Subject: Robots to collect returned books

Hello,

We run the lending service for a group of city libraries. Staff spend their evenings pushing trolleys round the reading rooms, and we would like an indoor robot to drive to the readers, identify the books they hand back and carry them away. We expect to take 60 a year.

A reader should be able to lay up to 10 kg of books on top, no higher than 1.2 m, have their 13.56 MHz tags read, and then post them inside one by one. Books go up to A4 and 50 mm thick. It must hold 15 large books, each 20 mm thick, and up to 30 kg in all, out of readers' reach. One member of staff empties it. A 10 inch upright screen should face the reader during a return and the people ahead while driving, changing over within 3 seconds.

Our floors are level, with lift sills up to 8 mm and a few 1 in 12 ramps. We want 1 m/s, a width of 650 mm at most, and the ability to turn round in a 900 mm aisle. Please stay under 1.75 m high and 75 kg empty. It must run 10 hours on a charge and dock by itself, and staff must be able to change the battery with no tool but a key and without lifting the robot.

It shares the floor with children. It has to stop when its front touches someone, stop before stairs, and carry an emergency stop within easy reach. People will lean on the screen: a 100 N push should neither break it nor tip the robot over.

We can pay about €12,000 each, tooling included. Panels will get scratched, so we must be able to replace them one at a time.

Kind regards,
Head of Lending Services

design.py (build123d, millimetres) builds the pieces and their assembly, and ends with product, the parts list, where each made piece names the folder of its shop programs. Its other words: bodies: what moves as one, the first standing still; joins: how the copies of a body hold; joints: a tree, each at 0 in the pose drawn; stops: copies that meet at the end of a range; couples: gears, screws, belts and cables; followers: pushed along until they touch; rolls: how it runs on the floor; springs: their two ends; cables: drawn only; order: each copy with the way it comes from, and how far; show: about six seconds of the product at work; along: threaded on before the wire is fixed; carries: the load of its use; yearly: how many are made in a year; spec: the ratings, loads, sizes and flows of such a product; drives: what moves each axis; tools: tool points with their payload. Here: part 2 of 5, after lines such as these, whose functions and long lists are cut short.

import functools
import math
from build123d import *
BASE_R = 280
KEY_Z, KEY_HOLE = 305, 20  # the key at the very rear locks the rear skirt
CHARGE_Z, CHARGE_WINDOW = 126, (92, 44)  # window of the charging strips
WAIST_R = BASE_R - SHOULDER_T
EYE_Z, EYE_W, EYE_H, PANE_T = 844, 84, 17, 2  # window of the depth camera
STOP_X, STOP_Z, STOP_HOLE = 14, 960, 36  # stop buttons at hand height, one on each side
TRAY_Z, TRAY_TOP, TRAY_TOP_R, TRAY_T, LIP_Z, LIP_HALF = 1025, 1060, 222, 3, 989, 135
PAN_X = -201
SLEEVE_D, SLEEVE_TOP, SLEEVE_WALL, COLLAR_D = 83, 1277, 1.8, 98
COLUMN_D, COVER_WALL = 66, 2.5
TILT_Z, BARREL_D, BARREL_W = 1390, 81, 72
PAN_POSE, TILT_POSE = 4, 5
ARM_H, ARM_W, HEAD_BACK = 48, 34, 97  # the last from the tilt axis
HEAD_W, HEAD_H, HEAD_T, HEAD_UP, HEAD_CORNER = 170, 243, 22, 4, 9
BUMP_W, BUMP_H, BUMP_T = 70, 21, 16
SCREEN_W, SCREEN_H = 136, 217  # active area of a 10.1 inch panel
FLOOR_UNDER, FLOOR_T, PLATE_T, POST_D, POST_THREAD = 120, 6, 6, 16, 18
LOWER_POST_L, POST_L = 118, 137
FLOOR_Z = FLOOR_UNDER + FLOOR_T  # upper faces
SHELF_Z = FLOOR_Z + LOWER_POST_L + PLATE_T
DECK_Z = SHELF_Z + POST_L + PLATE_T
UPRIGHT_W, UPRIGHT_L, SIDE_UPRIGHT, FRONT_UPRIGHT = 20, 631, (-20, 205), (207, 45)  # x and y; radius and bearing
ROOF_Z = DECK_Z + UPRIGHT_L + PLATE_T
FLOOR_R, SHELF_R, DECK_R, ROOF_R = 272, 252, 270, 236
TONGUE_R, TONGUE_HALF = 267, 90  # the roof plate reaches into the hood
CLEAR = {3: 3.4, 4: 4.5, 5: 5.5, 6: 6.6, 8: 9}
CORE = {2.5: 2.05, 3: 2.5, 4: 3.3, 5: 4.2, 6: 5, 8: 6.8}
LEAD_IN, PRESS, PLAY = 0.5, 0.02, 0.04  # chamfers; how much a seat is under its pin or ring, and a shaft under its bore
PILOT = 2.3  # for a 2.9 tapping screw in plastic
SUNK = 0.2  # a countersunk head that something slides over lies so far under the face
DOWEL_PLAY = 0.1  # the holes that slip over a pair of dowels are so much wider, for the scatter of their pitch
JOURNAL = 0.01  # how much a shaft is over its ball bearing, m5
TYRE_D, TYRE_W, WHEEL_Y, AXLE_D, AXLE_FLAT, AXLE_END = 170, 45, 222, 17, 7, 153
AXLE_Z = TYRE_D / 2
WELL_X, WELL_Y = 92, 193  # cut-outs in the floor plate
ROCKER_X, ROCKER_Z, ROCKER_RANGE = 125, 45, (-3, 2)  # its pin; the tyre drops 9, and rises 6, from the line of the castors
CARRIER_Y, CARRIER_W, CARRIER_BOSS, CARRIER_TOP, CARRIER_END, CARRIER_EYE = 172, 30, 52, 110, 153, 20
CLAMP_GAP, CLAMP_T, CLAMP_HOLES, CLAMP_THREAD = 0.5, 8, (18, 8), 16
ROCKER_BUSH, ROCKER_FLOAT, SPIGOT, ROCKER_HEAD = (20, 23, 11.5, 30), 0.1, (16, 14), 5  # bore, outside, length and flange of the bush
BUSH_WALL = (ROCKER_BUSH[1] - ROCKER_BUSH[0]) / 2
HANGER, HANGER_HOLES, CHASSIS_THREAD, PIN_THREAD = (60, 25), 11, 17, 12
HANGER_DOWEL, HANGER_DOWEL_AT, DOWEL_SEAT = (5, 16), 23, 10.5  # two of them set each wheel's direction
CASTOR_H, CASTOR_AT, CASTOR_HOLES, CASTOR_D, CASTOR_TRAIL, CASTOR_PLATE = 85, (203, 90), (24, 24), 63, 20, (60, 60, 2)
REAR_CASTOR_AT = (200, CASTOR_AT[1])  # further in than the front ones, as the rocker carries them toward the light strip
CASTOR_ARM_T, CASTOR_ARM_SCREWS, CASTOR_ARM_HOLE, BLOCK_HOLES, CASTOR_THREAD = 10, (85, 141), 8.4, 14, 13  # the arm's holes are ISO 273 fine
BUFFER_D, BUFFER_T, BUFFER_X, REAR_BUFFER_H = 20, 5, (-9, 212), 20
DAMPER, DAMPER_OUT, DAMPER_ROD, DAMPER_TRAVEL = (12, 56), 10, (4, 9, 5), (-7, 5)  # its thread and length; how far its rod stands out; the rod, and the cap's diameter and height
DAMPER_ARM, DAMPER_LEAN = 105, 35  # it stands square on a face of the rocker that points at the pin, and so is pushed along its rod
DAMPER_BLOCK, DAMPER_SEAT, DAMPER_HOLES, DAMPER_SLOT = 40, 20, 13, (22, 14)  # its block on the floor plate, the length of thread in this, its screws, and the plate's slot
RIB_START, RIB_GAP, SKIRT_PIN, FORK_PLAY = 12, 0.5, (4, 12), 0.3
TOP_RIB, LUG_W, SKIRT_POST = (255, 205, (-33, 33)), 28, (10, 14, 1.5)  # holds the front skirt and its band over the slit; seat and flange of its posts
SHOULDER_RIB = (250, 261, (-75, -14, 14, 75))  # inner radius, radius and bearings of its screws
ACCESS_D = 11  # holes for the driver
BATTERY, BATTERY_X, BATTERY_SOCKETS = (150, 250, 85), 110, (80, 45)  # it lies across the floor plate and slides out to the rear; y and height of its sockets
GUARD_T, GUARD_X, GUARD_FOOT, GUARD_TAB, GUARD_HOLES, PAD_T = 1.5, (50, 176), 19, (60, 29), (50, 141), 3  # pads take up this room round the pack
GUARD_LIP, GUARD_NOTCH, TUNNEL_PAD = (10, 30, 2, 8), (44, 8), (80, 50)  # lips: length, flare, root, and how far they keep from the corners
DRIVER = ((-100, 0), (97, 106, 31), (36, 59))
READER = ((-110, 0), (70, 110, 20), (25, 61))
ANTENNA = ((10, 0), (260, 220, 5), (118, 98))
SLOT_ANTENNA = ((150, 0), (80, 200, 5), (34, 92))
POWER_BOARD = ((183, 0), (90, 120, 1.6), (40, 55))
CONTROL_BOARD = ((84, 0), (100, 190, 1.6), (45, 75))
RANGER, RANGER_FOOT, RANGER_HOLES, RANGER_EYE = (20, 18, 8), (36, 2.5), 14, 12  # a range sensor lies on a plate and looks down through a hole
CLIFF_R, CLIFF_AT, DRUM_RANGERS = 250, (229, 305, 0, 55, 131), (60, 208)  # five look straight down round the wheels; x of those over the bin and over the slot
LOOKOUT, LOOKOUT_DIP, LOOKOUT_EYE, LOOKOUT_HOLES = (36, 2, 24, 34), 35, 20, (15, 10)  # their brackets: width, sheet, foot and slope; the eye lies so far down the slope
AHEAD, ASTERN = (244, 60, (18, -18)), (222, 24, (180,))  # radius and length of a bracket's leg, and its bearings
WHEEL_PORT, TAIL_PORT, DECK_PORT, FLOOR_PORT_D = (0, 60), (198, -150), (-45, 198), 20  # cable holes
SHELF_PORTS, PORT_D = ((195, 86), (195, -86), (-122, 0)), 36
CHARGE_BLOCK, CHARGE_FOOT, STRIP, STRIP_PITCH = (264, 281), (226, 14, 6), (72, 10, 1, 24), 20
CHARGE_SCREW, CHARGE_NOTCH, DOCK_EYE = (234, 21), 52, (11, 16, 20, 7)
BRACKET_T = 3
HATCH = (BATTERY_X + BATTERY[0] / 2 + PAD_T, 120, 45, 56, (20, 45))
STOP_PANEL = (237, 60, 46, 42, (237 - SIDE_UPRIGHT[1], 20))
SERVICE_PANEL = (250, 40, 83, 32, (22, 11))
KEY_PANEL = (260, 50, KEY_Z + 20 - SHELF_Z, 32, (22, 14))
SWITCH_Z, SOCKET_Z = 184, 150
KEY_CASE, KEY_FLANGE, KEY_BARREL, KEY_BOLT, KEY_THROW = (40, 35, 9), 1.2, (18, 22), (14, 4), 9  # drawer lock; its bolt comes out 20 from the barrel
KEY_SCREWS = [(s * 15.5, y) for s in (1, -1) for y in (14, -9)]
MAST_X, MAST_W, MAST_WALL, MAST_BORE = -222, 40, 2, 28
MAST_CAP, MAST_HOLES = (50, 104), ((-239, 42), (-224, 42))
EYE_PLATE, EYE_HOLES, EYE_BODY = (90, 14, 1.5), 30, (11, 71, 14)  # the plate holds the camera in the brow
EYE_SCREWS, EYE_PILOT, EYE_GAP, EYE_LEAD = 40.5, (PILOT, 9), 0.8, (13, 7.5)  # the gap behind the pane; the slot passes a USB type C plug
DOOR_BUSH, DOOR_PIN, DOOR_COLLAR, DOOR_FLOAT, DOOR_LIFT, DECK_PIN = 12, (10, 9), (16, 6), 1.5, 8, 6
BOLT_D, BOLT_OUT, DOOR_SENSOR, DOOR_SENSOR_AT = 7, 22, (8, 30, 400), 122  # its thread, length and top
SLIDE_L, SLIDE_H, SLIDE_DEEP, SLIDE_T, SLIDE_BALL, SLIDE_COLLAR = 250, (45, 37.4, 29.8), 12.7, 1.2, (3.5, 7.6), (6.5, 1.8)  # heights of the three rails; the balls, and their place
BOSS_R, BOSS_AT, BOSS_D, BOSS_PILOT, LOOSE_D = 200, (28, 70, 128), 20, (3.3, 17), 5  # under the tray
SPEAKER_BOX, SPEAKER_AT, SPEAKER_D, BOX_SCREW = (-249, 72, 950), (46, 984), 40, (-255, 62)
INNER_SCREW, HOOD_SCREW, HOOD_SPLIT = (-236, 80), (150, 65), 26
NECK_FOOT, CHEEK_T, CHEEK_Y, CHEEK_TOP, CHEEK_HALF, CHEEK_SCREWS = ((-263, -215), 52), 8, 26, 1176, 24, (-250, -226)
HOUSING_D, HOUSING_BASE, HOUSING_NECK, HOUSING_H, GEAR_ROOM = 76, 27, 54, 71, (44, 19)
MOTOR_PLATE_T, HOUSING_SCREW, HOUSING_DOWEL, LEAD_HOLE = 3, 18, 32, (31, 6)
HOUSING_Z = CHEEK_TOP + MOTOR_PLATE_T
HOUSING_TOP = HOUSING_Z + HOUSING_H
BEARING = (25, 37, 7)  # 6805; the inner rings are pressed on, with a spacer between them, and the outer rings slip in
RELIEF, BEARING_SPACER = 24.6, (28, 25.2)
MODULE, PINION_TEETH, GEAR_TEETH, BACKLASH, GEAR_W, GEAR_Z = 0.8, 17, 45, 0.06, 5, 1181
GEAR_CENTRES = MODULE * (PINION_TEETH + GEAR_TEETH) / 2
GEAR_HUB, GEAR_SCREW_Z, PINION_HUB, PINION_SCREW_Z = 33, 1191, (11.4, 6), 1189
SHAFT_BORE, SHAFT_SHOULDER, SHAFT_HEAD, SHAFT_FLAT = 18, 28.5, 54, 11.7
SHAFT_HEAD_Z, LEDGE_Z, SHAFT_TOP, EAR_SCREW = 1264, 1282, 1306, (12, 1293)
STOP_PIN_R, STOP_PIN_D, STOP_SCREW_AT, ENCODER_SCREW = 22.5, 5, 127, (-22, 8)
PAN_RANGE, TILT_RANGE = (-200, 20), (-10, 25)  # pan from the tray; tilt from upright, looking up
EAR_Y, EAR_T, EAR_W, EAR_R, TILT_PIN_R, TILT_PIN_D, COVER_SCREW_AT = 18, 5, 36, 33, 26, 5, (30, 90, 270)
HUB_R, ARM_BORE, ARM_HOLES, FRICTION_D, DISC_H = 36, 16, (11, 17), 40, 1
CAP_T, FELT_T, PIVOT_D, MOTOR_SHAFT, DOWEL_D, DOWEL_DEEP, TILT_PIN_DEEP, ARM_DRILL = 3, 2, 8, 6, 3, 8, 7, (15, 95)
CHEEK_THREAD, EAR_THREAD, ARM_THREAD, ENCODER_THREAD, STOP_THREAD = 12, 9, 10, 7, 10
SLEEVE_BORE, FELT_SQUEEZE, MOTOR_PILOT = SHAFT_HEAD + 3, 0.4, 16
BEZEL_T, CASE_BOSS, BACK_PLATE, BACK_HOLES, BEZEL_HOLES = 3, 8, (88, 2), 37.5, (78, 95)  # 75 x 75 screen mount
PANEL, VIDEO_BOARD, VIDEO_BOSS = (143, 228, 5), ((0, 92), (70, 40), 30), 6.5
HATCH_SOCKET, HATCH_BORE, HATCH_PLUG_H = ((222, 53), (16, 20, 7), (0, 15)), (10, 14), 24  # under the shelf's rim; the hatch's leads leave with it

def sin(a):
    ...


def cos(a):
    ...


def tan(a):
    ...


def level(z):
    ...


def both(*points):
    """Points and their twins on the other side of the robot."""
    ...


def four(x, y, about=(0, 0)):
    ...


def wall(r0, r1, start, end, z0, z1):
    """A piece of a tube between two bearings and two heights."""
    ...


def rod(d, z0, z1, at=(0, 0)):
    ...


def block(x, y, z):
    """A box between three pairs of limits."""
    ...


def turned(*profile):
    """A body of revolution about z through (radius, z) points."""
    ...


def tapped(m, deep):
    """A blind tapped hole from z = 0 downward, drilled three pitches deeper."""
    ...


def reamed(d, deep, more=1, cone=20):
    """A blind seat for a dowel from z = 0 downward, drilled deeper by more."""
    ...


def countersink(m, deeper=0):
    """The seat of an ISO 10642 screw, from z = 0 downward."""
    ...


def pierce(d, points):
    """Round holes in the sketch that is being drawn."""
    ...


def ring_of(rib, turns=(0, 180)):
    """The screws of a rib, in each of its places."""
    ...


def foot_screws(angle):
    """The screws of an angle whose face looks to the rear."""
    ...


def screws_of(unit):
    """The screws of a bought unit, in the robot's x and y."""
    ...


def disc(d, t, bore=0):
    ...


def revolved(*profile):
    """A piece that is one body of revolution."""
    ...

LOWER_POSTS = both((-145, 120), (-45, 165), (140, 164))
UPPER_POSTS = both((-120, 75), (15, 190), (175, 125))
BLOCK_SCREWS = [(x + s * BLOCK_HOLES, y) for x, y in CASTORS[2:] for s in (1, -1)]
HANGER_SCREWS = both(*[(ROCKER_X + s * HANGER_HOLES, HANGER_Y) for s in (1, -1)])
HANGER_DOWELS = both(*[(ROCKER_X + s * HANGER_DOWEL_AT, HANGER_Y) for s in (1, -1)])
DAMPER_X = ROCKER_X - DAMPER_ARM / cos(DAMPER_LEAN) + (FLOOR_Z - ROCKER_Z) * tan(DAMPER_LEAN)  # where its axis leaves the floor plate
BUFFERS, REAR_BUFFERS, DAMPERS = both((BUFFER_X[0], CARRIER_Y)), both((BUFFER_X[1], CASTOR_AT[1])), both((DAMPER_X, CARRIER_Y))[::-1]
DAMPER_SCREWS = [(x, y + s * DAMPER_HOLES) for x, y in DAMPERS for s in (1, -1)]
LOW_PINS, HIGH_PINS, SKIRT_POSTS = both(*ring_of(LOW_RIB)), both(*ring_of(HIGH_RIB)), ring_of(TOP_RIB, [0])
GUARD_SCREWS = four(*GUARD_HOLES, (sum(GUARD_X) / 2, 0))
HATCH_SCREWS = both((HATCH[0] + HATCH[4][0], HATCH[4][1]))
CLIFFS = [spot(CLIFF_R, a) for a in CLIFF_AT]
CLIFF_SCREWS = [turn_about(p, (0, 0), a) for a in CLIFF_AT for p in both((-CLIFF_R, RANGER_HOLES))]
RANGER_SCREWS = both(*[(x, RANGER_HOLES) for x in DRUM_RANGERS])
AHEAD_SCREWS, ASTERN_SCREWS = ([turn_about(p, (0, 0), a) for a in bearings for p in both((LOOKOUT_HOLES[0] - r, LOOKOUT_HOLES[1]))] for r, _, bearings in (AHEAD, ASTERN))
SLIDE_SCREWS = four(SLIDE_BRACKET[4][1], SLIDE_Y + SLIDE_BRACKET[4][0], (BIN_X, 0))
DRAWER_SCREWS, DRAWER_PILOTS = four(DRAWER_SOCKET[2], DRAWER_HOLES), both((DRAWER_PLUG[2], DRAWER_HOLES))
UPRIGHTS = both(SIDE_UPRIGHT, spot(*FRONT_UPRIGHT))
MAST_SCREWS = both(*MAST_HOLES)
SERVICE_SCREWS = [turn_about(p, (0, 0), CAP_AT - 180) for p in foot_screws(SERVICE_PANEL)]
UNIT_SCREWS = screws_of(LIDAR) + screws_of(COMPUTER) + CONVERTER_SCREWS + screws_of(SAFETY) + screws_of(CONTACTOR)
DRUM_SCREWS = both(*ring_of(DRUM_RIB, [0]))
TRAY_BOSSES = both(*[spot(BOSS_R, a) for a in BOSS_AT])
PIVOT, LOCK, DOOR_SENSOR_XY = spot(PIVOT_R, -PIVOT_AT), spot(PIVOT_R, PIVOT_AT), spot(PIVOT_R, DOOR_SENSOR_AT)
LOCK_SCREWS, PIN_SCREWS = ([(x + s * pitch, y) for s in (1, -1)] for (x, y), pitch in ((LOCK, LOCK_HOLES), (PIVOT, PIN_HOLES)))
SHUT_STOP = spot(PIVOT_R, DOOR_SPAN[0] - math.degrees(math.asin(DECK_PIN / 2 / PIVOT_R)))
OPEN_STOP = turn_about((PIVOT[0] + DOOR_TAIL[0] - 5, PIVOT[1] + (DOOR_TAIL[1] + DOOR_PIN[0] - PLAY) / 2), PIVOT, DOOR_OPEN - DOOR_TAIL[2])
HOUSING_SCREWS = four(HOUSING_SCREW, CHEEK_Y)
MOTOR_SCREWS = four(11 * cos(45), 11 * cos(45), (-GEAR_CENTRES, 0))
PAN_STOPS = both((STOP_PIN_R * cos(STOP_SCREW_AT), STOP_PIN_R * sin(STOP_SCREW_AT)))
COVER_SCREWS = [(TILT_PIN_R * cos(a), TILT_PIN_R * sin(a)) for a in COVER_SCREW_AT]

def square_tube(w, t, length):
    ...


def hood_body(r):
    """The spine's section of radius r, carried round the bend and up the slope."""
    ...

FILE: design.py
def make_speaker_box():
    """Bonded behind the top of the spine cover, which it hangs from the roof plate."""
    back, half, low = SPEAKER_BOX
    top = ROOF_Z - PLATE_T
    with BuildPart() as case:
        add(block((-BASE_R, back), (-half, half), (low, top)) & rod(2 * WAIST_R, low, top))
        add(block((-BASE_R, back - 3), (3 - half, half - 3), (low + 6, top - 10)), mode=Mode.SUBTRACT)
        with BuildSketch(Plane.YZ.offset(back)):
            with Locations(*[(s * SPEAKER_AT[0], SPEAKER_AT[1]) for s in (1, -1)]):
                Circle(SPEAKER_D / 2 - 3)
        extrude(amount=-3, mode=Mode.SUBTRACT)
        add([rod(5, top - 8, top, at) for at in both(BOX_SCREW)], mode=Mode.SUBTRACT)
    return case.part


# ---------------------------------------------------------------- neck and head covers
def make_neck_sleeve():
    at, low = (PAN_X, 0), TRAY_TOP
    with BuildPart() as sleeve:
        add(rod(SLEEVE_D, low, SLEEVE_TOP, at))
        add(hood_body(BASE_R - 4), mode=Mode.SUBTRACT)
        add((rod(COLLAR_D, low, SLEEVE_TOP, at) & hood_body(BASE_R + 2)) - hood_body(BASE_R + 0.1))
        add(rod(SLEEVE_D - 2 * SLEEVE_WALL, low - 1, SLEEVE_TOP - COVER_WALL, at), mode=Mode.SUBTRACT)
        add(rod(SLEEVE_BORE, low, SLEEVE_TOP, at), mode=Mode.SUBTRACT)
        fillet(sleeve.faces().sort_by(Axis.Z)[-1].outer_wire().edges(), 1.5)
    return sleeve.part


def make_felt_ring():
    return disc(COLUMN_D, FELT_T, SLEEVE_BORE)


def across(y):
    """A plane square to the tilt axis; its x and y are the robot's x and z."""
    return Plane.XZ.offset(-y)


def neck_cover():
    """Half of the column and the barrel, on the right side, about the tilt axis."""
    low, side, web = SLEEVE_TOP + FELT_T - FELT_SQUEEZE - TILT_Z, BARREL_W / 2 - CAP_T, EAR_Y + EAR_T
    with BuildPart() as cover:
        add(rod(COLUMN_D - 0.4, low, 0))
        with BuildSketch(Plane.XZ):
            Circle(BARREL_D / 2)
        extrude(amount=side, both=True)
        add(rod(COLUMN_D - 2 * COVER_WALL, low, 0) - block((-50, 50), (web, 50), (-BARREL_D / 2 - 2, 0)), mode=Mode.SUBTRACT)
        with BuildSketch(Plane.XZ):
            Circle(HUB_R + 1.5)
        extrude(amount=web, both=True, mode=Mode.SUBTRACT)
        with BuildSketch(across(web + 3)):  # recess under the cap
            Circle(HUB_R + 1.5)
        extrude(amount=-20, mode=Mode.SUBTRACT)
        with BuildSketch(across(web + 3)):  # groove for the cap's hooks
            Circle(HUB_R + 2.3)
        extrude(amount=-2.5, mode=Mode.SUBTRACT)
        with BuildSketch(Plane.XZ):
            Circle(11)
            with Locations(*COVER_SCREWS):
                Circle(CLEAR[3] / 2)
        extrude(amount=-side, mode=Mode.SUBTRACT)
        with BuildSketch(Plane.XZ):  # the arm's window
            for a in (TILT_RANGE[0] - 1, TILT_POSE, TILT_RANGE[1] + 1):
                Rectangle(60, ARM_H + 1, rotation=a, align=(Align.MIN, Align.CENTER))
        extrude(amount=ARM_W / 2 + 0.7, both=True, mode=Mode.SUBTRACT)
        add(block((-50, 50), (-50, 0.15), (low - 1, 50)), mode=Mode.SUBTRACT)
    return cover.part


def make_right_neck_cover():
    return neck_cover()


def make_left_neck_cover():
    with BuildPart() as cover:
        add(mirror(neck_cover(), Plane.XZ, mode=Mode.PRIVATE))
    return cover.part


def make_barrel_cap():
    """Three hooks with 30 degree ways out hold it, and a nail in its notch prises it off."""
    r, skirt, hook = BARREL_D / 2, HUB_R + 1.2, 12
    with BuildPart() as cap:
        add(turned((0, CAP_T), (r - 2, CAP_T), (r, 1), (r, 0), (skirt, 0), (skirt, -4), (skirt + 0.8, -4 - 0.8 / tan(30)), (skirt + 0.8, -5.6), (skirt - 0.3, -6.8),
                   (skirt - 1, -6.8), (skirt - 1, 0.8), (0, 0.8)))
        for a in (0, 120, 240):  # between the hooks a low collar centres it
            add(wall(skirt - 2, r, a + hook / 2, a + 120 - hook / 2, -7, -2.5), mode=Mode.SUBTRACT)
            add([wall(skirt - 2, r, b, b + 2, -7, 0) for b in (a + hook / 2, a - hook / 2 - 2)], mode=Mode.SUBTRACT)
        add(wall(skirt + 0.3, r + 1, 172, 188, 0, 1.2), mode=Mode.SUBTRACT)  # notch
    return cap.part


def make_head_case():
    """The head's pieces look along +z from the back of the case; y points up."""
    deep, top = HEAD_T - BEZEL_T, HEAD_H / 2
    with BuildPart() as case:
        with BuildSketch():
            RectangleRounded(HEAD_W, HEAD_H, HEAD_CORNER)
        extrude(amount=deep)
        fillet(case.edges().group_by(Axis.Z)[0], 3)
        with BuildSketch():  # camera bump
            with Locations((0, top + BUMP_H)):
                RectangleRounded(BUMP_W, BUMP_H + 12, 5, align=(Align.CENTER, Align.MAX))
        extrude(amount=BUMP_T)
        with BuildSketch(level(COVER_WALL)):
            RectangleRounded(HEAD_W - 2 * COVER_WALL, HEAD_H - 2 * COVER_WALL, HEAD_CORNER - COVER_WALL)
        extrude(amount=deep, mode=Mode.SUBTRACT)
        add(block((COVER_WALL - BUMP_W / 2, BUMP_W / 2 - COVER_WALL), (top - 5, top + BUMP_H - COVER_WALL), (COVER_WALL, BUMP_T - COVER_WALL)), mode=Mode.SUBTRACT)
        add(rod(7, BUMP_T - COVER_WALL, BUMP_T, (0, top + BUMP_H / 2)), mode=Mode.SUBTRACT)  # lens
        add(block((-ARM_W / 2 - 0.3, ARM_W / 2 + 0.3), (-HEAD_UP - ARM_H / 2 - 0.3, -HEAD_UP + ARM_H / 2 + 0.3), (0, COVER_WALL)), mode=Mode.SUBTRACT)
        for points, high in ((four(BACK_HOLES, BACK_HOLES, (0, -HEAD_UP)), CASE_BOSS), (VIDEO_SCREWS, VIDEO_BOSS)):  # bosses
            add([rod(8, 1, high, at) for at in points])
            add([rod(PILOT, 1.3, high, at) for at in points], mode=Mode.SUBTRACT)
        for at in four(*BEZEL_HOLES):
            add(rod(10, 2, CASE_BOSS + 1, at))
            add([rod(6.4, 0, CASE_BOSS - 2, at), rod(3.4, 0, CASE_BOSS + 1, at)], mode=Mode.SUBTRACT)
    return case.part


VIDEO_SCREWS = [(VIDEO_BOARD[0][0] + s * VIDEO_BOARD[2], VIDEO_BOARD[0][1]) for s in (1, -1)]


def make_bezel():
    deep = HEAD_T - BEZEL_T
    with BuildPart() as bezel:
        with BuildSketch(level(deep)):
            RectangleRounded(HEAD_W, HEAD_H, HEAD_CORNER)
        extrude(amount=BEZEL_T)
        fillet(bezel.edges().group_by(Axis.Z)[-1], 1.5)
        with BuildSketch(level(deep)):  # a lip locates it in the case
            RectangleRounded(HEAD_W - 2 * COVER_WALL - 0.6, HEAD_H - 2 * COVER_WALL - 0.6, HEAD_CORNER - COVER_WALL)
            RectangleRounded(HEAD_W - 4 * COVER_WALL, HEAD_H - 4 * COVER_WALL, HEAD_CORNER - 2 * COVER_WALL, mode=Mode.SUBTRACT)
        extrude(amount=-2)
        add(block((-SCREEN_W / 2 - 0.5, SCREEN_W / 2 + 0.5), (-SCREEN_H / 2 - 0.5, SCREEN_H / 2 + 0.5), (deep, HEAD_T)), mode=Mode.SUBTRACT)
        for at in four(*BEZEL_HOLES):
            add(rod(7.5, CASE_BOSS + 1, deep, at))
            add(rod(PILOT, CASE_BOSS + 1, deep, at), mode=Mode.SUBTRACT)
    return bezel.part


# ---------------------------------------------------------------- chassis
FLOOR_TAPS = {3: CLIFF_SCREWS, 4: screws_of(DRIVER) + GUARD_SCREWS + SERVICE_SCREWS, 5: HATCH_SCREWS, 6: REAR_BUFFERS}
FLOOR_REAMS = [(SKIRT_PIN[0] - PRESS, LOW_PINS), (HANGER_DOWEL[0] + DOWEL_PLAY, HANGER_DOWELS)]
SHELF_TAPS = {3: screws_of(POWER_BOARD) + screws_of(CONTROL_BOARD) + DRAWER_SCREWS + screws_of(HATCH_SOCKET), 4: UNIT_SCREWS + foot_screws(KEY_PANEL)}
DECK_TAPS = {4: ring_of(SHOULDER_RIB) + DRUM_SCREWS + LOCK_SCREWS + PIN_SCREWS + SLIDE_SCREWS}
DECK_REAMS = [(DECK_PIN - PRESS, [SHUT_STOP]), (SKIRT_POST[0] - PRESS, SKIRT_POSTS), (DOOR_COLLAR[0], [PIVOT])]
ROOF_TAPS = {3: screws_of(ANTENNA) + screws_of(SLOT_ANTENNA) + RANGER_SCREWS, 4: DRUM_SCREWS + screws_of(READER) + both(INNER_SCREW)}
ROOF_PORT, ROOF_PORT_D = (-165, 0), 20
FLOOR_PORTS = [*both(WHEEL_PORT), TAIL_PORT]


def make_floor_plate():
    with BuildPart() as plate:
        with BuildSketch():
            Circle(FLOOR_R)
            with Locations(*both((0, WELL_Y + 60))):  # wheel wells
                RectangleRounded(2 * WELL_X, 120, 8, mode=Mode.SUBTRACT)
            with Locations((CHARGE_FOOT[0] + 40, 0)):  # the charge block hangs here
                RectangleRounded(80, 2 * CHARGE_NOTCH, 5, mode=Mode.SUBTRACT)
            with Locations(*both((DAMPER_X - FLOOR_T / 2 * tan(DAMPER_LEAN), CARRIER_Y))):
                SlotOverall(*DAMPER_SLOT, mode=Mode.SUBTRACT)
            pierce(CLEAR[8], BLOCK_SCREWS + HANGER_SCREWS)
            pierce(CLEAR[6], LOWER_POSTS)
            pierce(FLOOR_PORT_D, FLOOR_PORTS)
            pierce(RANGER_EYE, CLIFFS)
            pierce(CLEAR[5], DAMPER_SCREWS)
            pierce(CLEAR[4], ASTERN_SCREWS)
            pierce(ACCESS_D, [p for p in ring_of(SHOULDER_RIB) if abs(p[0]) > WELL_X])
            for d, points in [*FLOOR_TAPS.items(), *FLOOR_REAMS]:
                pierce(d, points)
        extrude(amount=FLOOR_T)
        with Locations(*[(*p, FLOOR_T) for p in ASTERN_SCREWS]):
            add(countersink(4, SUNK), mode=Mode.SUBTRACT)
    return plate.part


def make_shelf_plate():
    with BuildPart() as plate:
        with BuildSketch():
            Circle(SHELF_R)
            pierce(CLEAR[6], LOWER_POSTS + UPPER_POSTS)
            pierce(PORT_D, SHELF_PORTS)
            pierce(ACCESS_D, LOCK_SCREWS + PIN_SCREWS)
            pierce(SKIRT_PIN[0] - PRESS, HIGH_PINS)
            for m, points in SHELF_TAPS.items():
                pierce(m, points)
        extrude(amount=PLATE_T)
    return plate.part


def make_deck_plate():
    with BuildPart() as plate:
        with BuildSketch():
            Circle(DECK_R)
            pierce(CLEAR[6], UPPER_POSTS + UPRIGHTS + MAST_SCREWS)
            pierce(PORT_D, [(MAST_X, 0)])
            pierce(BOLT_D + 1, [LOCK])
            pierce(FLOOR_PORT_D, both(DECK_PORT))
            pierce(CLEAR[4], AHEAD_SCREWS)
            pierce(DOOR_SENSOR[0], [DOOR_SENSOR_XY])
            for d, points in [*DECK_TAPS.items(), *DECK_REAMS]:
                pierce(d, points)
        extrude(amount=PLATE_T)
        with Locations(*[(*p, PLATE_T) for p in UPPER_POSTS]):
            add(countersink(6), mode=Mode.SUBTRACT)
        with Locations(*[(*p, PLATE_T) for p in AHEAD_SCREWS]):
            add(countersink(4, SUNK), mode=Mode.SUBTRACT)
    return plate.part


def make_roof_plate():
    with BuildPart() as plate:
        with BuildSketch():
            Circle(TONGUE_R)
            Rectangle(BASE_R, 2 * TONGUE_HALF, align=(Align.MAX, Align.CENTER), mode=Mode.INTERSECT)
            Circle(ROOF_R)
            pierce(CLEAR[6], [*UPRIGHTS, *MAST_SCREWS, PIVOT, OPEN_STOP])
            pierce(RANGER_EYE, [(x, 0) for x in DRUM_RANGERS])
            pierce(LOOSE_D, TRAY_BOSSES + both(BOX_SCREW))
            pierce(PORT_D, [(MAST_X, 0)])
            pierce(ROOF_PORT_D, [ROOF_PORT])
            for m, points in ROOF_TAPS.items():
                pierce(m, points)
        extrude(amount=PLATE_T)
    return plate.part


def pillar(length):
    """A round bar, tapped M6 at both ends."""
    r = POST_D / 2
    with BuildPart() as bar:
        add(turned((0, 0), (r - LEAD_IN, 0), (r, LEAD_IN), (r, length - LEAD_IN), (r - LEAD_IN, length), (0, length)))
        with Locations(Pos(0, 0, length), Rot(180, 0, 0)):
            add(tapped(6, POST_THREAD), mode=Mode.SUBTRACT)
    return bar.part


def make_post():
    return pillar(POST_L)


def make_lower_post():
    return pillar(LOWER_POST_L)


def carrier_outline():
    """The rocker, about the axle, which lies in the groove."""
    foot, r, half = CLAMP_GAP - AXLE_FLAT, AXLE_D / 2 + 0.02, CARRIER_BOSS / 2
    top, seat, low = (z - AXLE_Z for z in (CARRIER_TOP, CASTOR_H, ROCKER_Z - CARRIER_EYE))
    slope = [(ROCKER_X - (z + AXLE_Z - ROCKER_Z) / tan(DAMPER_LEAN), z) for z in (seat, top)]  # the damper's face
    with BuildSketch() as outline:
        Polygon((-half, foot), (half + 10, foot), (ROCKER_X - 15, low), (ROCKER_X + 13, low), (CARRIER_END, low + 20), (CARRIER_END, seat), *slope, (-half, top), align=None)
        fillet([v for v in outline.vertices() if half < v.X < CARRIER_END], 10)
        with Locations((0, -r)):
            SlotOverall(4 * r, 2 * r, rotation=90, mode=Mode.SUBTRACT)
    return outline.sketch


def make_carrier():
    r, w, c = ROCKER_BUSH[1] / 2, CARRIER_W / 2, 1
    with BuildPart() as carrier:
        with BuildSketch(Plane.XZ):
            add(carrier_outline())
        extrude(amount=w, both=True)
        with Locations(Location((ROCKER_X, 0, ROCKER_Z - AXLE_Z), (90, 0, 0))):
            add(turned((0, -w), (r + c, -w), (r, c - w), (r, w - c), (r + c, w), (0, w)), mode=Mode.SUBTRACT)
        with Locations(*[Location((*p, CLAMP_GAP - AXLE_FLAT), (180, 0, 0)) for p in four(*CLAMP_HOLES)]):
            add(tapped(5, CLAMP_THREAD), mode=Mode.SUBTRACT)
        with Locations(*[(x, 0, CASTOR_H - AXLE_Z) for x in CASTOR_ARM_SCREWS]):
            add(tapped(8, CHASSIS_THREAD), mode=Mode.SUBTRACT)
    return carrier.part


def make_rocker_hanger():
    """A sawn bar under the floor plate, about the rocker's pin, which comes from +y."""
    (w, t), top, r, deep, bore = HANGER, FLOOR_UNDER - ROCKER_Z, SPIGOT[0] / 2, SPIGOT[1] + 1, CLEAR[8] / 2
    with BuildPart() as hanger:
        add(block((-w / 2, w / 2), (-t / 2, t / 2), (-CARRIER_EYE, top)))
        with Locations(Location((0, t / 2, 0), (-90, 0, 0))):
            add(turned((0, 0), (r, 0), (r, -deep), (r - 0.1, -deep), (r - 0.1, -deep - 0.5), (bore, -deep - 0.5 - (r - 0.1 - bore) * tan(31)), (bore, -t), (0, -t)), mode=Mode.SUBTRACT)
        with Locations(*[(s * HANGER_HOLES, 0, top) for s in (1, -1)]):
            add(tapped(8, CHASSIS_THREAD), mode=Mode.SUBTRACT)
        with Locations(*[(s * HANGER_DOWEL_AT, 0, top) for s in (1, -1)]):
            add(reamed(HANGER_DOWEL[0], DOWEL_SEAT, 0.5, 31), mode=Mode.SUBTRACT)
    return hanger.part


ROCKER_PIN_L = CARRIER_W + 2 * BUSH_WALL + ROCKER_FLOAT


def make_rocker_pin():
    """A screw draws its shoulder, z = 0, against the hanger."""
    spigot, r, head, c = (SPIGOT[0] - PRESS) / 2, (ROCKER_BUSH[0] - PLAY) / 2, ROCKER_BUSH[3] / 2, LEAD_IN
    with BuildPart() as pin:
        add(turned((0, -SPIGOT[1]), (spigot - c, -SPIGOT[1]), (spigot, c - SPIGOT[1]), (spigot, 0), (r - c, 0), (r, c), (r, ROCKER_PIN_L), (head, ROCKER_PIN_L),
                   (head, ROCKER_PIN_L + ROCKER_HEAD), (0, ROCKER_PIN_L + ROCKER_HEAD)))
        with Locations(Location((0, 0, -SPIGOT[1]), (180, 0, 0))):
            add(tapped(8, PIN_THREAD), mode=Mode.SUBTRACT)
    return pin.part


def make_castor_arm():
    """Drawn for the right side; turned over, it serves the left. It passes between the hanger and the beam of a floor sensor."""
    (x, y), (length, width, _), root = REAR_CASTOR_AT, CASTOR_PLATE, CASTOR_ARM_SCREWS[0] - 12
    inner, outer = CARRIER_Y - CARRIER_W / 2, CARRIER_Y + CARRIER_W / 2
    with BuildPart() as arm:
        with BuildSketch() as outline:
            Polygon((root, outer), (root, inner), (CARRIER_END + 8, inner), (x - length / 2, y + width / 2), (x - length / 2, y - width / 2), (x + length / 2, y - width / 2),
                    (x + length / 2, y + width / 2), (x - 20, outer - 16), (CARRIER_END - 3, outer), align=None)
            fillet(outline.vertices(), 6)
            pierce(CASTOR_ARM_HOLE, [(at, CARRIER_Y) for at in CASTOR_ARM_SCREWS])
            pierce(6, four(*CASTOR_HOLES, REAR_CASTOR_AT))
        extrude(amount=CASTOR_ARM_T)
    return arm.part


BLOCK_T, BLOCK_TAPS = FLOOR_UNDER - CASTOR_H, [(BLOCK_HOLES, 0), (-BLOCK_HOLES, 0)]


def make_castor_block():
    with BuildPart() as pad:
        with BuildSketch():
            Rectangle(*CASTOR_PLATE[:2])
        extrude(amount=BLOCK_T)
        with Locations(*[Location((*p, 0), (180, 0, 0)) for p in four(*CASTOR_HOLES)]):
            add(tapped(6, CASTOR_THREAD), mode=Mode.SUBTRACT)
        with Locations(*[(*p, BLOCK_T) for p in BLOCK_TAPS]):
            add(tapped(8, CHASSIS_THREAD), mode=Mode.SUBTRACT)
    return pad.part


def make_damper_block():
    """A bar with a mitred top, which seats the damper's lock nut."""
    bore = Plane(Rot(0, DAMPER_LEAN, 0))
    with BuildPart() as mount:
        with BuildSketch():
            Rectangle(DAMPER_BLOCK, DAMPER_BLOCK)
        extrude(amount=DAMPER_BLOCK)
        split(bisect_by=bore.offset(DAMPER_SEAT), keep=Keep.BOTTOM)
        with BuildSketch(bore):
            Circle(DAMPER[0] / 2)
        extrude(amount=DAMPER_BLOCK, both=True, mode=Mode.SUBTRACT)
        with Locations(*[Location((*p, 0), (180, 0, 0)) for p in both((0, DAMPER_HOLES))]):
            add(tapped(5, CLAMP_THREAD), mode=Mode.SUBTRACT)
    return mount.part


def make_axle_clamp():
    with BuildPart() as clamp:
        with BuildSketch():
            RectangleRounded(CARRIER_BOSS, CARRIER_W, 3)
            pierce(CLEAR[5], four(*CLAMP_HOLES))
        extrude(amount=CLAMP_T)
    return clamp.part


def make_buffer():
    return disc(BUFFER_D, BUFFER_T)


def bent(path, t, width, plane, radius=1):
    """A strip of sheet along the corners of its middle line; radius is that inside its bends, in thicknesses."""
    with BuildPart() as strip:
        with BuildSketch(plane):
            with BuildLine():
                FilletPolyline(*path, radius=(radius + 0.5) * t)
            trace(line_width=t)
        extrude(amount=width / 2, both=True)
    return strip.part


GUARD_SIZE = (BATTERY_X - (BATTERY[0] + GUARD_T) / 2, (BATTERY[1] + GUARD_T) / 2 + PAD_T, BATTERY[2] + GUARD_T / 2 + PAD_T)  # to the middle of the sheet


def make_battery_guard():
    """A padded tunnel with a flared mouth, which the pack slides into as far as the tab."""
    (x, y, z), (length, flare, root, short), mouth = GUARD_SIZE, GUARD_LIP, GUARD_X[1]
    foot = [(y + GUARD_FOOT, GUARD_T / 2), (y, GUARD_T / 2), (y, z)]

    def lip(at, way):
        return [(mouth - 1, at), (mouth + root, at), (mouth + root + length * cos(flare), at + way * length * sin(flare))]

    with BuildPart() as guard:
        add(bent(foot + [(-a, b) for a, b in foot[::-1]], GUARD_T, mouth - GUARD_X[0], Plane.YZ.offset(sum(GUARD_X) / 2)))
        add(bent([(x, z - GUARD_TAB[1]), (x, z), (GUARD_X[0] + 1, z)], GUARD_T, GUARD_TAB[0], Plane.XZ))
        add(bent(lip(z, 1), GUARD_T, 2 * (y - short), Plane.XZ))
        add([bent(lip(s * y, s), GUARD_T, z - 2 * short, level(z / 2)) for s in (1, -1)])
        add(block((ROCKER_X - GUARD_NOTCH[0] / 2, ROCKER_X + GUARD_NOTCH[0] / 2), (-BASE_R, BASE_R), (0, GUARD_NOTCH[1])), mode=Mode.SUBTRACT)  # round the hangers' screws
        add([rod(CLEAR[4], 0, GUARD_T, at) for at in GUARD_SCREWS], mode=Mode.SUBTRACT)
    return guard.part


def make_tunnel_pad():
    with BuildPart() as pad:
        Box(*TUNNEL_PAD, PAD_T + 1, align=(Align.CENTER, Align.CENTER, Align.MIN))  # squeezed by 1
    return pad.part

def lookout_eye(leg):
    """Where a range sensor lies on the back of its bracket's slope."""
    up, back = Vector(sin(LOOKOUT_DIP), 0, cos(LOOKOUT_DIP)), Vector(-cos(LOOKOUT_DIP), 0, sin(LOOKOUT_DIP))
    return Plane(Vector(0, 0, -leg) - up * LOOKOUT_EYE + back * LOOKOUT[1] / 2, x_dir=up, z_dir=back)


def lookout_bracket(leg):
    """Hangs under a plate from z = 0, and aims a range sensor outward, along +x, and down."""
    width, t, foot, slope = LOOKOUT
    with BuildPart() as bracket:
        add(bent([(-foot, -t / 2), (0, -t / 2), (0, -leg), (-slope * sin(LOOKOUT_DIP), -leg - slope * cos(LOOKOUT_DIP))], t, width, Plane.XZ))
        add([rod(4, -t, 0, at) for at in both((-LOOKOUT_HOLES[0], LOOKOUT_HOLES[1]))], mode=Mode.SUBTRACT)
        with BuildSketch(lookout_eye(leg)):
            Circle(RANGER_EYE / 2)
            with Locations(*both((0, RANGER_HOLES))):
                Circle(1.5)
        extrude(amount=-t, mode=Mode.SUBTRACT)
    return bracket.part


def make_front_lookout():
    return lookout_bracket(AHEAD[1])


def make_rear_lookout():
    return lookout_bracket(ASTERN[1])


def make_battery_pad():
    with BuildPart() as pad:
        Box(HATCH[2] - 15, HATCH[1] - 10, PAD_T + 1, align=(Align.CENTER, Align.CENTER, Align.MIN))  # squeezed by 1
    return pad.part


def panel_bracket(size, holes, screw=4, taps=()):
    """An angle whose upright face lies at x = 0 and looks along +x. Holes in the face are (diameter, y, height); taps: M4 in the foot."""
    _, width, height, foot, (back, side) = size
    t = BRACKET_T
    with BuildPart() as bracket:
        add(bent([(-foot, t / 2), (-t / 2, t / 2), (-t / 2, height)], t, width, Plane.XZ))
        add([rod(CLEAR[screw], 0, t, at) for at in both((-back, side))] + [rod(4, 0, t, at) for at in taps], mode=Mode.SUBTRACT)
        for d, y, z in holes:
            add(Solid.make_cylinder(d / 2, t, Plane((-t, y, z), z_dir=(1, 0, 0))), mode=Mode.SUBTRACT)
    return bracket.part


STOP_FOOT = SIDE_UPRIGHT[0] + UPRIGHT_W / 2  # the upright's rear face
STOP_HOLES = [(22.3, 0, STOP_X - STOP_FOOT)]  # IEC 60947-5-1 panel hole
SERVICE_HOLES = [(19.2, 0, SWITCH_Z - FLOOR_Z), (16.2, 0, SOCKET_Z - FLOOR_Z)]
KEY_HOLES = [(KEY_BARREL[0] + 0.5, 0, KEY_Z - SHELF_Z), *[(3, y, KEY_Z - SHELF_Z + z) for y, z in KEY_SCREWS]]
HATCH_TAPS = both((HATCH[0] - CHARGE_SCREW[0], CHARGE_SCREW[1]))


def make_stop_bracket():
    return panel_bracket(STOP_PANEL, STOP_HOLES)


def make_service_bracket():
    return panel_bracket(SERVICE_PANEL, SERVICE_HOLES)


def make_key_bracket():
    return panel_bracket(KEY_PANEL, KEY_HOLES)


def make_battery_hatch():
    """Shuts the pack in and carries the charge block. Two thumb screws hold it."""
    return panel_bracket(HATCH, [], 5, HATCH_TAPS)


CHARGE_SEAT = FLOOR_Z + BRACKET_T
STRIP_Z = [CHARGE_Z + s * STRIP_PITCH / 2 for s in (1, -1)]


def make_charge_block():
    half, high = CHARGE_WINDOW[0] / 2 - 1.5, CHARGE_WINDOW[1] / 2 - 1
    length, width, t, _ = STRIP
    with BuildPart() as holder:
        add(block(CHARGE_BLOCK, (-half, half), (CHARGE_Z - high, CHARGE_Z + high)))
        fillet(holder.faces().sort_by(Axis.X)[-1].edges(), 2)
        add(block((CHARGE_BLOCK[0], CHARGE_BLOCK[1] - 4), (3 - half, half - 3), (CHARGE_Z - high + 3, CHARGE_Z + high - 3)), mode=Mode.SUBTRACT)
        for x, y in both(CHARGE_SCREW):
            ear = (y - CHARGE_FOOT[1] / 2, y + CHARGE_FOOT[1] / 2)
            add([block((CHARGE_FOOT[0], CHARGE_BLOCK[0]), ear, (CHARGE_SEAT, CHARGE_SEAT + CHARGE_FOOT[2])), block((CHARGE_BLOCK[0] - 18, CHARGE_BLOCK[1] - 3), ear, (CHARGE_SEAT, CHARGE_Z + high - 2))])
            add(rod(CLEAR[4], CHARGE_SEAT, CHARGE_SEAT + CHARGE_FOOT[2], (x, y)), mode=Mode.SUBTRACT)
        with BuildSketch(Plane.YZ.offset(CHARGE_BLOCK[1])):  # eye of the dock receiver, and slots for the strips' legs
            with Locations((0, CHARGE_Z)):
                Circle(DOCK_EYE[3] / 2)
            with Locations(*[(s * (length / 2 - 1), z) for z in STRIP_Z for s in (1, -1)]):
                Rectangle(3.5, width + 0.6)
        extrude(amount=-4, mode=Mode.SUBTRACT)
    return holder.part


def make_charge_strip():
    length, width, t, leg = STRIP
    y = length / 2 - t / 2
    return bent([(-leg, y), (t / 2, y), (t / 2, -y), (-leg, -y)], t, width, Plane.XY, 2)


def board(unit):
    (_, (x, y, t), holes) = unit
    with BuildPart() as pcb:
        with BuildSketch():
            RectangleRounded(x, y, 3)
            pierce(3.2, four(*holes))
        extrude(amount=t)
    return pcb.part


def make_power_board():
    return board(POWER_BOARD)


def make_control_board():
    return board(CONTROL_BOARD)


# ---------------------------------------------------------------- drum frame
def upright_section():
    """A 20 x 20 slotted profile with a bore for M6."""
    with BuildSketch() as section:
        RectangleRounded(UPRIGHT_W, UPRIGHT_W, 1.5)
        with PolarLocations(0, 4):
            Polygon((4.6, 2.6), (7.2, 5.2), (8.2, 5.2), (8.2, 3), (11, 3), (11, -3), (8.2, -3), (8.2, -5.2), (7.2, -5.2), (4.6, -2.6), align=None, mode=Mode.SUBTRACT)
        Circle(CORE[6] / 2, mode=Mode.SUBTRACT)
    return section.sketch


def make_upright():
    with BuildPart() as upright:
        extrude(upright_section(), amount=UPRIGHT_L)
        add([rod(6, 0, POST_THREAD), rod(6, UPRIGHT_L - POST_THREAD, UPRIGHT_L)], mode=Mode.SUBTRACT)
    return upright.part


MAST_L = UPRIGHT_L - 2 * PLATE_T
MAST_PORTS = [(20, EYE_Z - 60), (20, SPEAKER_BOX[2] - 15)]  # cable holes in both sides: diameter, height


def make_mast():
    with BuildPart() as mast:
        add(square_tube(MAST_W, MAST_WALL, MAST_L))
        with BuildSketch(Plane.XZ):
            for d, z in MAST_PORTS:
                with Locations((0, z - DECK_Z - PLATE_T)):
                    Circle(d / 2)
        extrude(amount=MAST_W, both=True, mode=Mode.SUBTRACT)
    return mast.part


MAST_TAPS = [(x - MAST_X, y) for x, y in MAST_SCREWS]


def make_mast_cap():
    with BuildPart() as cap:
        with BuildSketch():
            RectangleRounded(*MAST_CAP, 4)
            Circle(MAST_BORE / 2, mode=Mode.SUBTRACT)
            pierce(6, MAST_TAPS)
        extrude(amount=PLATE_T)
    return cap.part


def make_camera_plate():
    """Is screwed to the camera's back, z = 0, and to the brow."""
    with BuildPart() as plate:
        with BuildSketch():
            SlotOverall(*EYE_PLATE[:2])
            SlotOverall(*EYE_LEAD, mode=Mode.SUBTRACT)
            pierce(CLEAR[3], [(s * x, 0) for x in (EYE_HOLES, EYE_SCREWS) for s in (1, -1)])
        extrude(amount=-EYE_PLATE[2])
    return plate.part


# ---------------------------------------------------------------- pan and tilt
FOOT_SINKS = both(*[(x, CHEEK_Y) for x in CHEEK_SCREWS])
CHEEK_Z = ROOF_Z + PLATE_T


def make_neck_foot():
    (front, rear), half = NECK_FOOT
    with BuildPart() as foot:
        with BuildSketch():
            with Locations(((front + rear) / 2, 0)):
                RectangleRounded(rear - front, 2 * half, 5)
            with Locations((rear, 0)):  # the trunk cable rises here
                SlotOverall(2 * (rear - MAST_X) + MAST_BORE, MAST_BORE, mode=Mode.SUBTRACT)
            pierce(CLEAR[6], MAST_SCREWS)
            pierce(CLEAR[4], FOOT_SINKS)
        extrude(amount=PLATE_T)
        with Locations(*[Location((*p, 0), (180, 0, 0)) for p in FOOT_SINKS]):
            add(countersink(4), mode=Mode.SUBTRACT)
    return foot.part


def make_neck_cheek():
    """Drawn in the robot's x and z; it follows the hood."""
    front, rear = NECK_FOOT[0][0] + 5, NECK_FOOT[0][1] - 2
    with BuildPart() as cheek:
        with BuildSketch() as outline:
            Polygon((front, CHEEK_Z), (rear, CHEEK_Z), (rear, 1060), (PAN_X + CHEEK_HALF, 1116), (PAN_X + CHEEK_HALF, CHEEK_TOP), (PAN_X - CHEEK_HALF, CHEEK_TOP),
                    (PAN_X - CHEEK_HALF, 1120), (front, 1070), align=None)
            fillet([v for v in outline.vertices() if CHEEK_Z < v.Y < CHEEK_TOP], 10)
        extrude(amount=CHEEK_T)
        with Locations(*[Location((x, CHEEK_Z, CHEEK_T / 2), (90, 0, 0)) for x in CHEEK_SCREWS], *[Location((PAN_X + s * HOUSING_SCREW, CHEEK_TOP, CHEEK_T / 2), (-90, 0, 0)) for s in (1, -1)]):
            add(tapped(4, CHEEK_THREAD), mode=Mode.SUBTRACT)
    return cheek.part


def make_motor_plate():
    with BuildPart() as plate:
        with BuildSketch():
            Circle(HOUSING_D / 2)
            pierce(SHAFT_BORE, [(0, 0)])
            pierce(MOTOR_PILOT, [(-GEAR_CENTRES, 0)])
            pierce(CLEAR[3], MOTOR_SCREWS)
            pierce(CLEAR[4], HOUSING_SCREWS)
            pierce(DOWEL_D - PRESS, both((0, HOUSING_DOWEL)))
            pierce(LEAD_HOLE[1], [(LEAD_HOLE[0], 0)])
        extrude(amount=MOTOR_PLATE_T)
    return plate.part


PINION_ROOM = 24


def make_pan_housing():
    room, deep = GEAR_ROOM
    seat, land, c = (BEARING[1] + PRESS) / 2, BEARING[1] / 2 - 2, LEAD_IN
    with BuildPart() as housing:
        add(turned((room / 2, 0), (HOUSING_D / 2, 0), (HOUSING_D / 2, HOUSING_BASE), (HOUSING_NECK / 2, HOUSING_BASE), (HOUSING_NECK / 2, HOUSING_H), (seat + c, HOUSING_H),
                   (seat, HOUSING_H - c), (seat, HOUSING_H - BEARING[2]), (land, HOUSING_H - BEARING[2]), (land, deep + BEARING[2]), (seat, deep + BEARING[2]),
                   (seat, deep + c), (seat + c, deep), (room / 2, deep)))
        add(block((-HOUSING_D, 0), (-PINION_ROOM / 2, PINION_ROOM / 2), (0, deep)), mode=Mode.SUBTRACT)
        add([rod(CLEAR[4], 0, HOUSING_BASE, at) for at in HOUSING_SCREWS] + [rod(LEAD_HOLE[1], 0, HOUSING_BASE, (LEAD_HOLE[0], 0))], mode=Mode.SUBTRACT)
        with Locations(*[Location((*p, 0), (180, 0, 0)) for p in both((0, HOUSING_DOWEL))]):
            add(reamed(DOWEL_D + DOWEL_PLAY + PRESS, DOWEL_DEEP), mode=Mode.SUBTRACT)
        with Locations(*[(*p, HOUSING_H) for p in PAN_STOPS]):
            add(tapped(4, STOP_THREAD), mode=Mode.SUBTRACT)
        with Locations(*[(*p, HOUSING_H) for p in both(ENCODER_SCREW)]):
            add(tapped(2.5, ENCODER_THREAD), mode=Mode.SUBTRACT)
    return housing.part


def make_pan_shaft():
    """From its lower end; the cable runs up its bore."""
    r, slip, bore, head, c = (BEARING[0] + JOURNAL) / 2, (BEARING[0] - PLAY) / 2, SHAFT_BORE / 2, SHAFT_HEAD / 2, LEAD_IN
    shoulder, under, ledge, top = (z - GEAR_Z for z in (HOUSING_TOP, SHAFT_HEAD_Z, LEDGE_Z, SHAFT_TOP))
    low, (start, end) = (BEARING[0] + JOURNAL / 2) / 2, RELIEF_Z  # the lower seat is k5, so that the upper ring passes it
    with BuildPart() as shaft:
        add(turned((bore + c, 0), (slip - c, 0), (slip, c), (slip, GEAR_H - 1), (low, GEAR_H - 0.8), (low, start - 1), (RELIEF / 2, start), (RELIEF / 2, end), (r, end + 1), (r, shoulder),
                   (SHAFT_SHOULDER / 2, shoulder), (SHAFT_SHOULDER / 2, under), (head, under), (head, top), (bore + c, top), (bore, top - c), (bore, c)))
        for s in (1, -1):  # flats and ledges for the ears
            add(block((-head, head), sorted((s * EAR_Y, s * head)), (ledge, top)), mode=Mode.SUBTRACT)
        with Locations(*[Location((a * EAR_SCREW[0], s * EAR_Y, EAR_SCREW[1] - GEAR_Z), (-90 * s, 0, 0)) for a in (1, -1) for s in (1, -1)]):
            add(tapped(4, EAR_THREAD), mode=Mode.SUBTRACT)
        add(rod(STOP_PIN_D - PRESS, under, ledge, (0, STOP_PIN_R)), mode=Mode.SUBTRACT)
        add(block((-head, -SHAFT_FLAT), (-head, head), (GEAR_SCREW_Z - GEAR_Z - 3, GEAR_SCREW_Z - GEAR_Z + 3)), mode=Mode.SUBTRACT)  # seat of the set screw
    return shaft.part


def teeth(count):
    """An involute spur gear of 20 degrees, with a tooth on +x."""
    pitch = MODULE * count / 2
    base, root, tip = pitch * cos(20), pitch - 1.25 * MODULE, pitch + MODULE

    def flank_at(r, middle, side):
        lean = math.acos(min(base / r, 1))
        half = (math.pi * MODULE / 2 - BACKLASH) / 2 / pitch + tan(20) - math.radians(20) - math.tan(lean) + lean
        return (r * math.cos(middle + side * half), r * math.sin(middle + side * half))

    radii = [max(base, root) + (tip - max(base, root)) * k / 4 for k in range(5)]
    with BuildSketch() as wheel:
        with BuildLine():
            for k in range(count):
                middle = 2 * math.pi * k / count
                for side in (-1, 1):
                    Spline([flank_at(r, middle, side) for r in radii])
                    if base > root:
                        Line(flank_at(root, middle, side), flank_at(base, middle, side))
                RadiusArc(flank_at(tip, middle, -1), flank_at(tip, middle, 1), -tip)
                RadiusArc(flank_at(root, middle, 1), flank_at(root, middle + 2 * math.pi / count, -1), -root)
        make_face()
    return wheel.sketch


GEAR_H = HOUSING_Z + GEAR_ROOM[1] - GEAR_Z
SPACER_L = HOUSING_H - GEAR_ROOM[1] - 2 * BEARING[2]
RELIEF_Z = (GEAR_H + BEARING[2] + 2.5, GEAR_H + BEARING[2] + SPACER_L - 2.5)


def make_bearing_spacer():
    return disc(BEARING_SPACER[0], SPACER_L, BEARING_SPACER[1])


def make_pan_gear():
    with BuildPart() as gear:
        extrude(teeth(GEAR_TEETH), amount=GEAR_W)
        add([rod(GEAR_HUB, GEAR_W, GEAR_H - 2), rod(SHAFT_SHOULDER, GEAR_H - 2, GEAR_H)])
        add(rod(BEARING[0], 0, GEAR_H), mode=Mode.SUBTRACT)
        add(Solid.make_cylinder(2, GEAR_HUB, Plane((0, 0, GEAR_SCREW_Z - GEAR_Z), z_dir=(-1, 0, 0))), mode=Mode.SUBTRACT)
    return gear.part


def make_pinion():
    d, h = PINION_HUB
    with BuildPart() as pinion:
        extrude(teeth(PINION_TEETH), amount=GEAR_W)
        add(rod(d, GEAR_W, GEAR_W + h))
        add(rod(MOTOR_SHAFT, 0, GEAR_W + h), mode=Mode.SUBTRACT)
        add(Solid.make_cylinder(1.5, d, Plane((0, 0, PINION_SCREW_Z - GEAR_Z), z_dir=(1, 0, 0))), mode=Mode.SUBTRACT)
    return pinion.part


EAR_HOLES = [(s * EAR_SCREW[0], EAR_SCREW[1] - TILT_Z) for s in (1, -1)]


def make_ear():
    """Drawn in the robot's x and z, about the tilt axis. The ends of its slot stop the tilt."""
    with BuildPart() as ear:
        with BuildSketch():
            Circle(EAR_R)
            Rectangle(EAR_W, TILT_Z - LEDGE_Z, align=(Align.CENTER, Align.MAX))
            SlotArc(CenterArc((0, 0), TILT_PIN_R, 180 + TILT_RANGE[0] + 0.4, TILT_RANGE[1] - TILT_RANGE[0] - 0.8), TILT_PIN_D + 0.4, mode=Mode.SUBTRACT)
            pierce(PIVOT_D, [(0, 0)])
            pierce(CLEAR[4], EAR_HOLES)
            pierce(3, COVER_SCREWS)
        extrude(amount=EAR_T)
    return ear.part


ARM_L = HEAD_BACK + CASE_BOSS
ARM_POCKET = (42, 8)  # cable pocket from below: length, and how far it reaches past the axis


def arm_outline():
    with BuildSketch() as outline:
        Circle(HUB_R)
        Rectangle(ARM_L, ARM_H, align=(Align.MIN, Align.CENTER))
        fillet([v for v in outline.vertices() if 0 < v.X < HUB_R and v.Y], 6.5)
    return outline.sketch


def make_tilt_arm():
    with BuildPart() as arm:
        with BuildSketch(Plane.XZ):
            add(arm_outline())
        extrude(amount=ARM_W / 2, both=True)
        with BuildSketch(level(ARM_POCKET[1])):
            SlotOverall(ARM_POCKET[0], ARM_BORE)
        extrude(amount=-2 * HUB_R, mode=Mode.SUBTRACT)
        with BuildSketch(Plane.YZ.offset(ARM_L)):  # cable bore
            Circle(ARM_DRILL[0] / 2)
        extrude(amount=-ARM_DRILL[1], mode=Mode.SUBTRACT)
        with BuildSketch(Plane.XZ):  # pivot threads
            Circle(3)
        extrude(amount=ARM_W / 2, both=True, mode=Mode.SUBTRACT)
        with Locations(Location((-TILT_PIN_R, -ARM_W / 2, 0), (90, 0, 0))):  # stop pin
            add(reamed(TILT_PIN_D, TILT_PIN_DEEP), mode=Mode.SUBTRACT)
        with Locations(*[Location((ARM_L, y, z), (0, 90, 0)) for y, z in four(*ARM_HOLES)]):
            add(tapped(4, ARM_THREAD), mode=Mode.SUBTRACT)
    return arm.part


def make_friction_washer():
    return disc(FRICTION_D, EAR_Y - ARM_W / 2, 8.3)


def make_back_plate():
    with BuildPart() as plate:
        with BuildSketch():
            RectangleRounded(BACK_PLATE[0], BACK_PLATE[0], 6)
            Circle(ARM_BORE / 2, mode=Mode.SUBTRACT)
            pierce(CLEAR[4], four(*ARM_HOLES))
            pierce(CLEAR[3], four(BACK_HOLES, BACK_HOLES))
        extrude(amount=BACK_PLATE[1])
    return plate.part


# ---------------------------------------------------------------- bought units
def make_hub_stator():
    """Axle and wound stator of a 6.5 inch hub motor."""
    end, shoulder, r = AXLE_END - WHEEL_Y, CARRIER_Y + CARRIER_W / 2 - WHEEL_Y, AXLE_D / 2
    with BuildPart() as stator:
        add(turned((4.5, end), (r - 1, end), (r, end + 1), (r, shoulder), (11, shoulder), (11, -24), (r, -24), (r, -14), (10.5, -14), (10.5, -9), (16, -2), (30, -2), (30, -14), (52, -14),
                   (52, 14), (30, 14), (30, 2), (16, 2), (10.5, 6), (10.5, 10), (r, 10), (r, 20), (0, 20), (0, -12), (4.5, -12)))
        add(block((-r, r), (-r, -AXLE_FLAT), (end, shoulder)), mode=Mode.SUBTRACT)
        with BuildSketch():  # slots between the 27 teeth
            with PolarLocations(47, 27):
                Rectangle(12, 2.5)
        extrude(amount=14, both=True, mode=Mode.SUBTRACT)
    return stator.part


def make_hub_rotor():
    """Rim with its magnets, and both end covers."""
    w = TYRE_W / 2
    return revolved((11.2, -27), (21, -27), (24, -w), (60, -w), (62, 2 - w), (62, w - 2), (60, w), (0, w), (0, 20.6), (15.5, 20.6), (15.5, 20), (17.5, 20), (17.5, 11), (21, 11), (23, 19),
                    (56, 19), (56, 15), (52.6, 15), (52.6, -15), (56, -15), (56, -19), (23, -19), (21, -14), (17.5, -14), (17.5, -24), (15.5, -24), (15.5, -24.6), (11.2, -24.6))


def make_tyre():
    with BuildPart() as tyre:
        add(disc(TYRE_D, TYRE_W, 124).moved(Pos(0, 0, -TYRE_W / 2)))
        fillet(tyre.edges().filter_by(GeomType.CIRCLE).sort_by(SortBy.RADIUS)[-2:], 8)
        for z in (-8, 6):  # grooves
            add(disc(TYRE_D + 2, 2, TYRE_D - 4).moved(Pos(0, 0, z)), mode=Mode.SUBTRACT)
    return tyre.part


def make_hub_inner_ring():
    return disc(22, 10, AXLE_D)


def make_hub_outer_ring():
    return disc(35, 10, 22.2)


def make_castor_plate():
    """The plate's top lies on z = 0; the wheel trails at +x."""
    length, width, t = CASTOR_PLATE
    with BuildPart() as plate:
        with BuildSketch():
            RectangleRounded(length, width, 5)
            pierce(6.2, four(*CASTOR_HOLES))
        extrude(amount=-t)
        add(turned((0, -t), (16, -t), (20, -5.5), (4, -5.5), (4, -12.2), (6.4, -12.2), (4, -14.4), (0, -14.4)))  # upper race and king pin
    return plate.part


def make_castor_fork():
    top, axle, half, t, race = -10, CASTOR_D / 2 - CASTOR_H, 16.5, 2, 22
    with BuildPart() as fork:
        with BuildSketch(Plane.YZ):
            with Locations((0, top - CASTOR_H)):
                RectangleRounded(2 * half, 2 * CASTOR_H, 3 + t)
                RectangleRounded(2 * (half - t), 2 * (CASTOR_H - t), 3, mode=Mode.SUBTRACT)
        extrude(amount=CASTOR_D, both=True)
        with BuildSketch(Plane.XZ):
            Polygon((-race, top - 8), (CASTOR_TRAIL - 5.5, axle - 5.5), (CASTOR_TRAIL + 8, axle), (race, top), (-race, top), align=None)
            with Locations((CASTOR_TRAIL, axle)):
                Circle(8.4)
        extrude(amount=CASTOR_D, both=True, mode=Mode.INTERSECT)
        add(turned((0, top), (race, top), (race - 2, top + 4.4), (0, top + 4.4)))  # lower race
        add(rod(8.2, top - 5, 0), mode=Mode.SUBTRACT)
        with BuildSketch(Plane.XZ):  # axle bolt
            with Locations((CASTOR_TRAIL, axle)):
                Circle(3)
        extrude(amount=half + 5, both=True)
        with BuildSketch(across(-half), across(half + 4)):
            with Locations((CASTOR_TRAIL, axle)):
                RegularPolygon(5, 6, major_radius=False)
        extrude(amount=4)
    return fork.part


def make_castor_wheel():
    """About its axle, z."""
    r = CASTOR_D / 2
    side = [(3.1, 14.3), (7, 14.3), (7, 5), (20, 5), (20, 10.5), (23.5, 12), (r - 4, 12), (r - 1.2, 10.8), (r, 8)]
    return revolved(*[(x, -z) for x, z in side], *side[::-1])


def make_rear_buffer():
    """Hangs from z = 0 by its stud."""
    return revolved((0, -REAR_BUFFER_H), (BUFFER_D / 2, -REAR_BUFFER_H), (BUFFER_D / 2, 0), (3, 0), (3, FLOOR_T - 1), (2.5, FLOOR_T - 0.5), (0, FLOOR_T - 0.5))


def make_damper_body():
    """Threaded all along; its rod leaves at z = 0."""
    r, bore, length = DAMPER[0] / 2, (DAMPER_ROD[0] + PLAY) / 2, DAMPER[1]
    return revolved((bore, 0), (r - LEAD_IN, 0), (r, LEAD_IN), (r, length), (0, length), (0, length - 15), (bore, length - 15))


def make_damper_rod():
    """Its domed cap ends at z = 0."""
    d, cap, high = DAMPER_ROD
    return revolved((0, 0), (1, 0), (cap / 2, 0.8), (cap / 2, high), (d / 2, high), (d / 2, 40), (0, 40))


def rail(height, web, lip, turned_in, length):
    """One channel of a slide, along x: its web's back lies at one z, and its edges at another."""
    low, deep = min(web, lip), abs(lip - web)
    with BuildPart() as channel:
        with BuildSketch(Plane.YZ):
            with Locations((0, low)):
                Rectangle(height, deep, align=(Align.CENTER, Align.MIN))
            with Locations((0, low + (SLIDE_T if web < lip else -SLIDE_T))):
                Rectangle(height - 2 * (SLIDE_T + turned_in), deep, align=(Align.CENTER, Align.MIN), mode=Mode.SUBTRACT)
            with Locations((0, low + deep / 2)):
                Rectangle(height - 2 * SLIDE_T, deep - 2 * SLIDE_T, mode=Mode.SUBTRACT)
        extrude(amount=length / 2, both=True)
        fillet(channel.edges().filter_by(Axis.X).group_by(Axis.Z)[0 if web < lip else -1], SLIDE_T - 0.1)
    return channel.part


def ball_rows(k, start, end, play=0):
    """The balls between rail k and the next, drawn as bars, or their tracks."""
    y = (SLIDE_H[k] + SLIDE_H[k + 1] - 2 * SLIDE_T) / 4
    return [Solid.make_cylinder(SLIDE_BALL[0] / 2 + play, (end - start) * SLIDE_L, Plane((start * SLIDE_L, s * y, SLIDE_BALL[1]), z_dir=(1, 0, 0))) for s in (1, -1)]
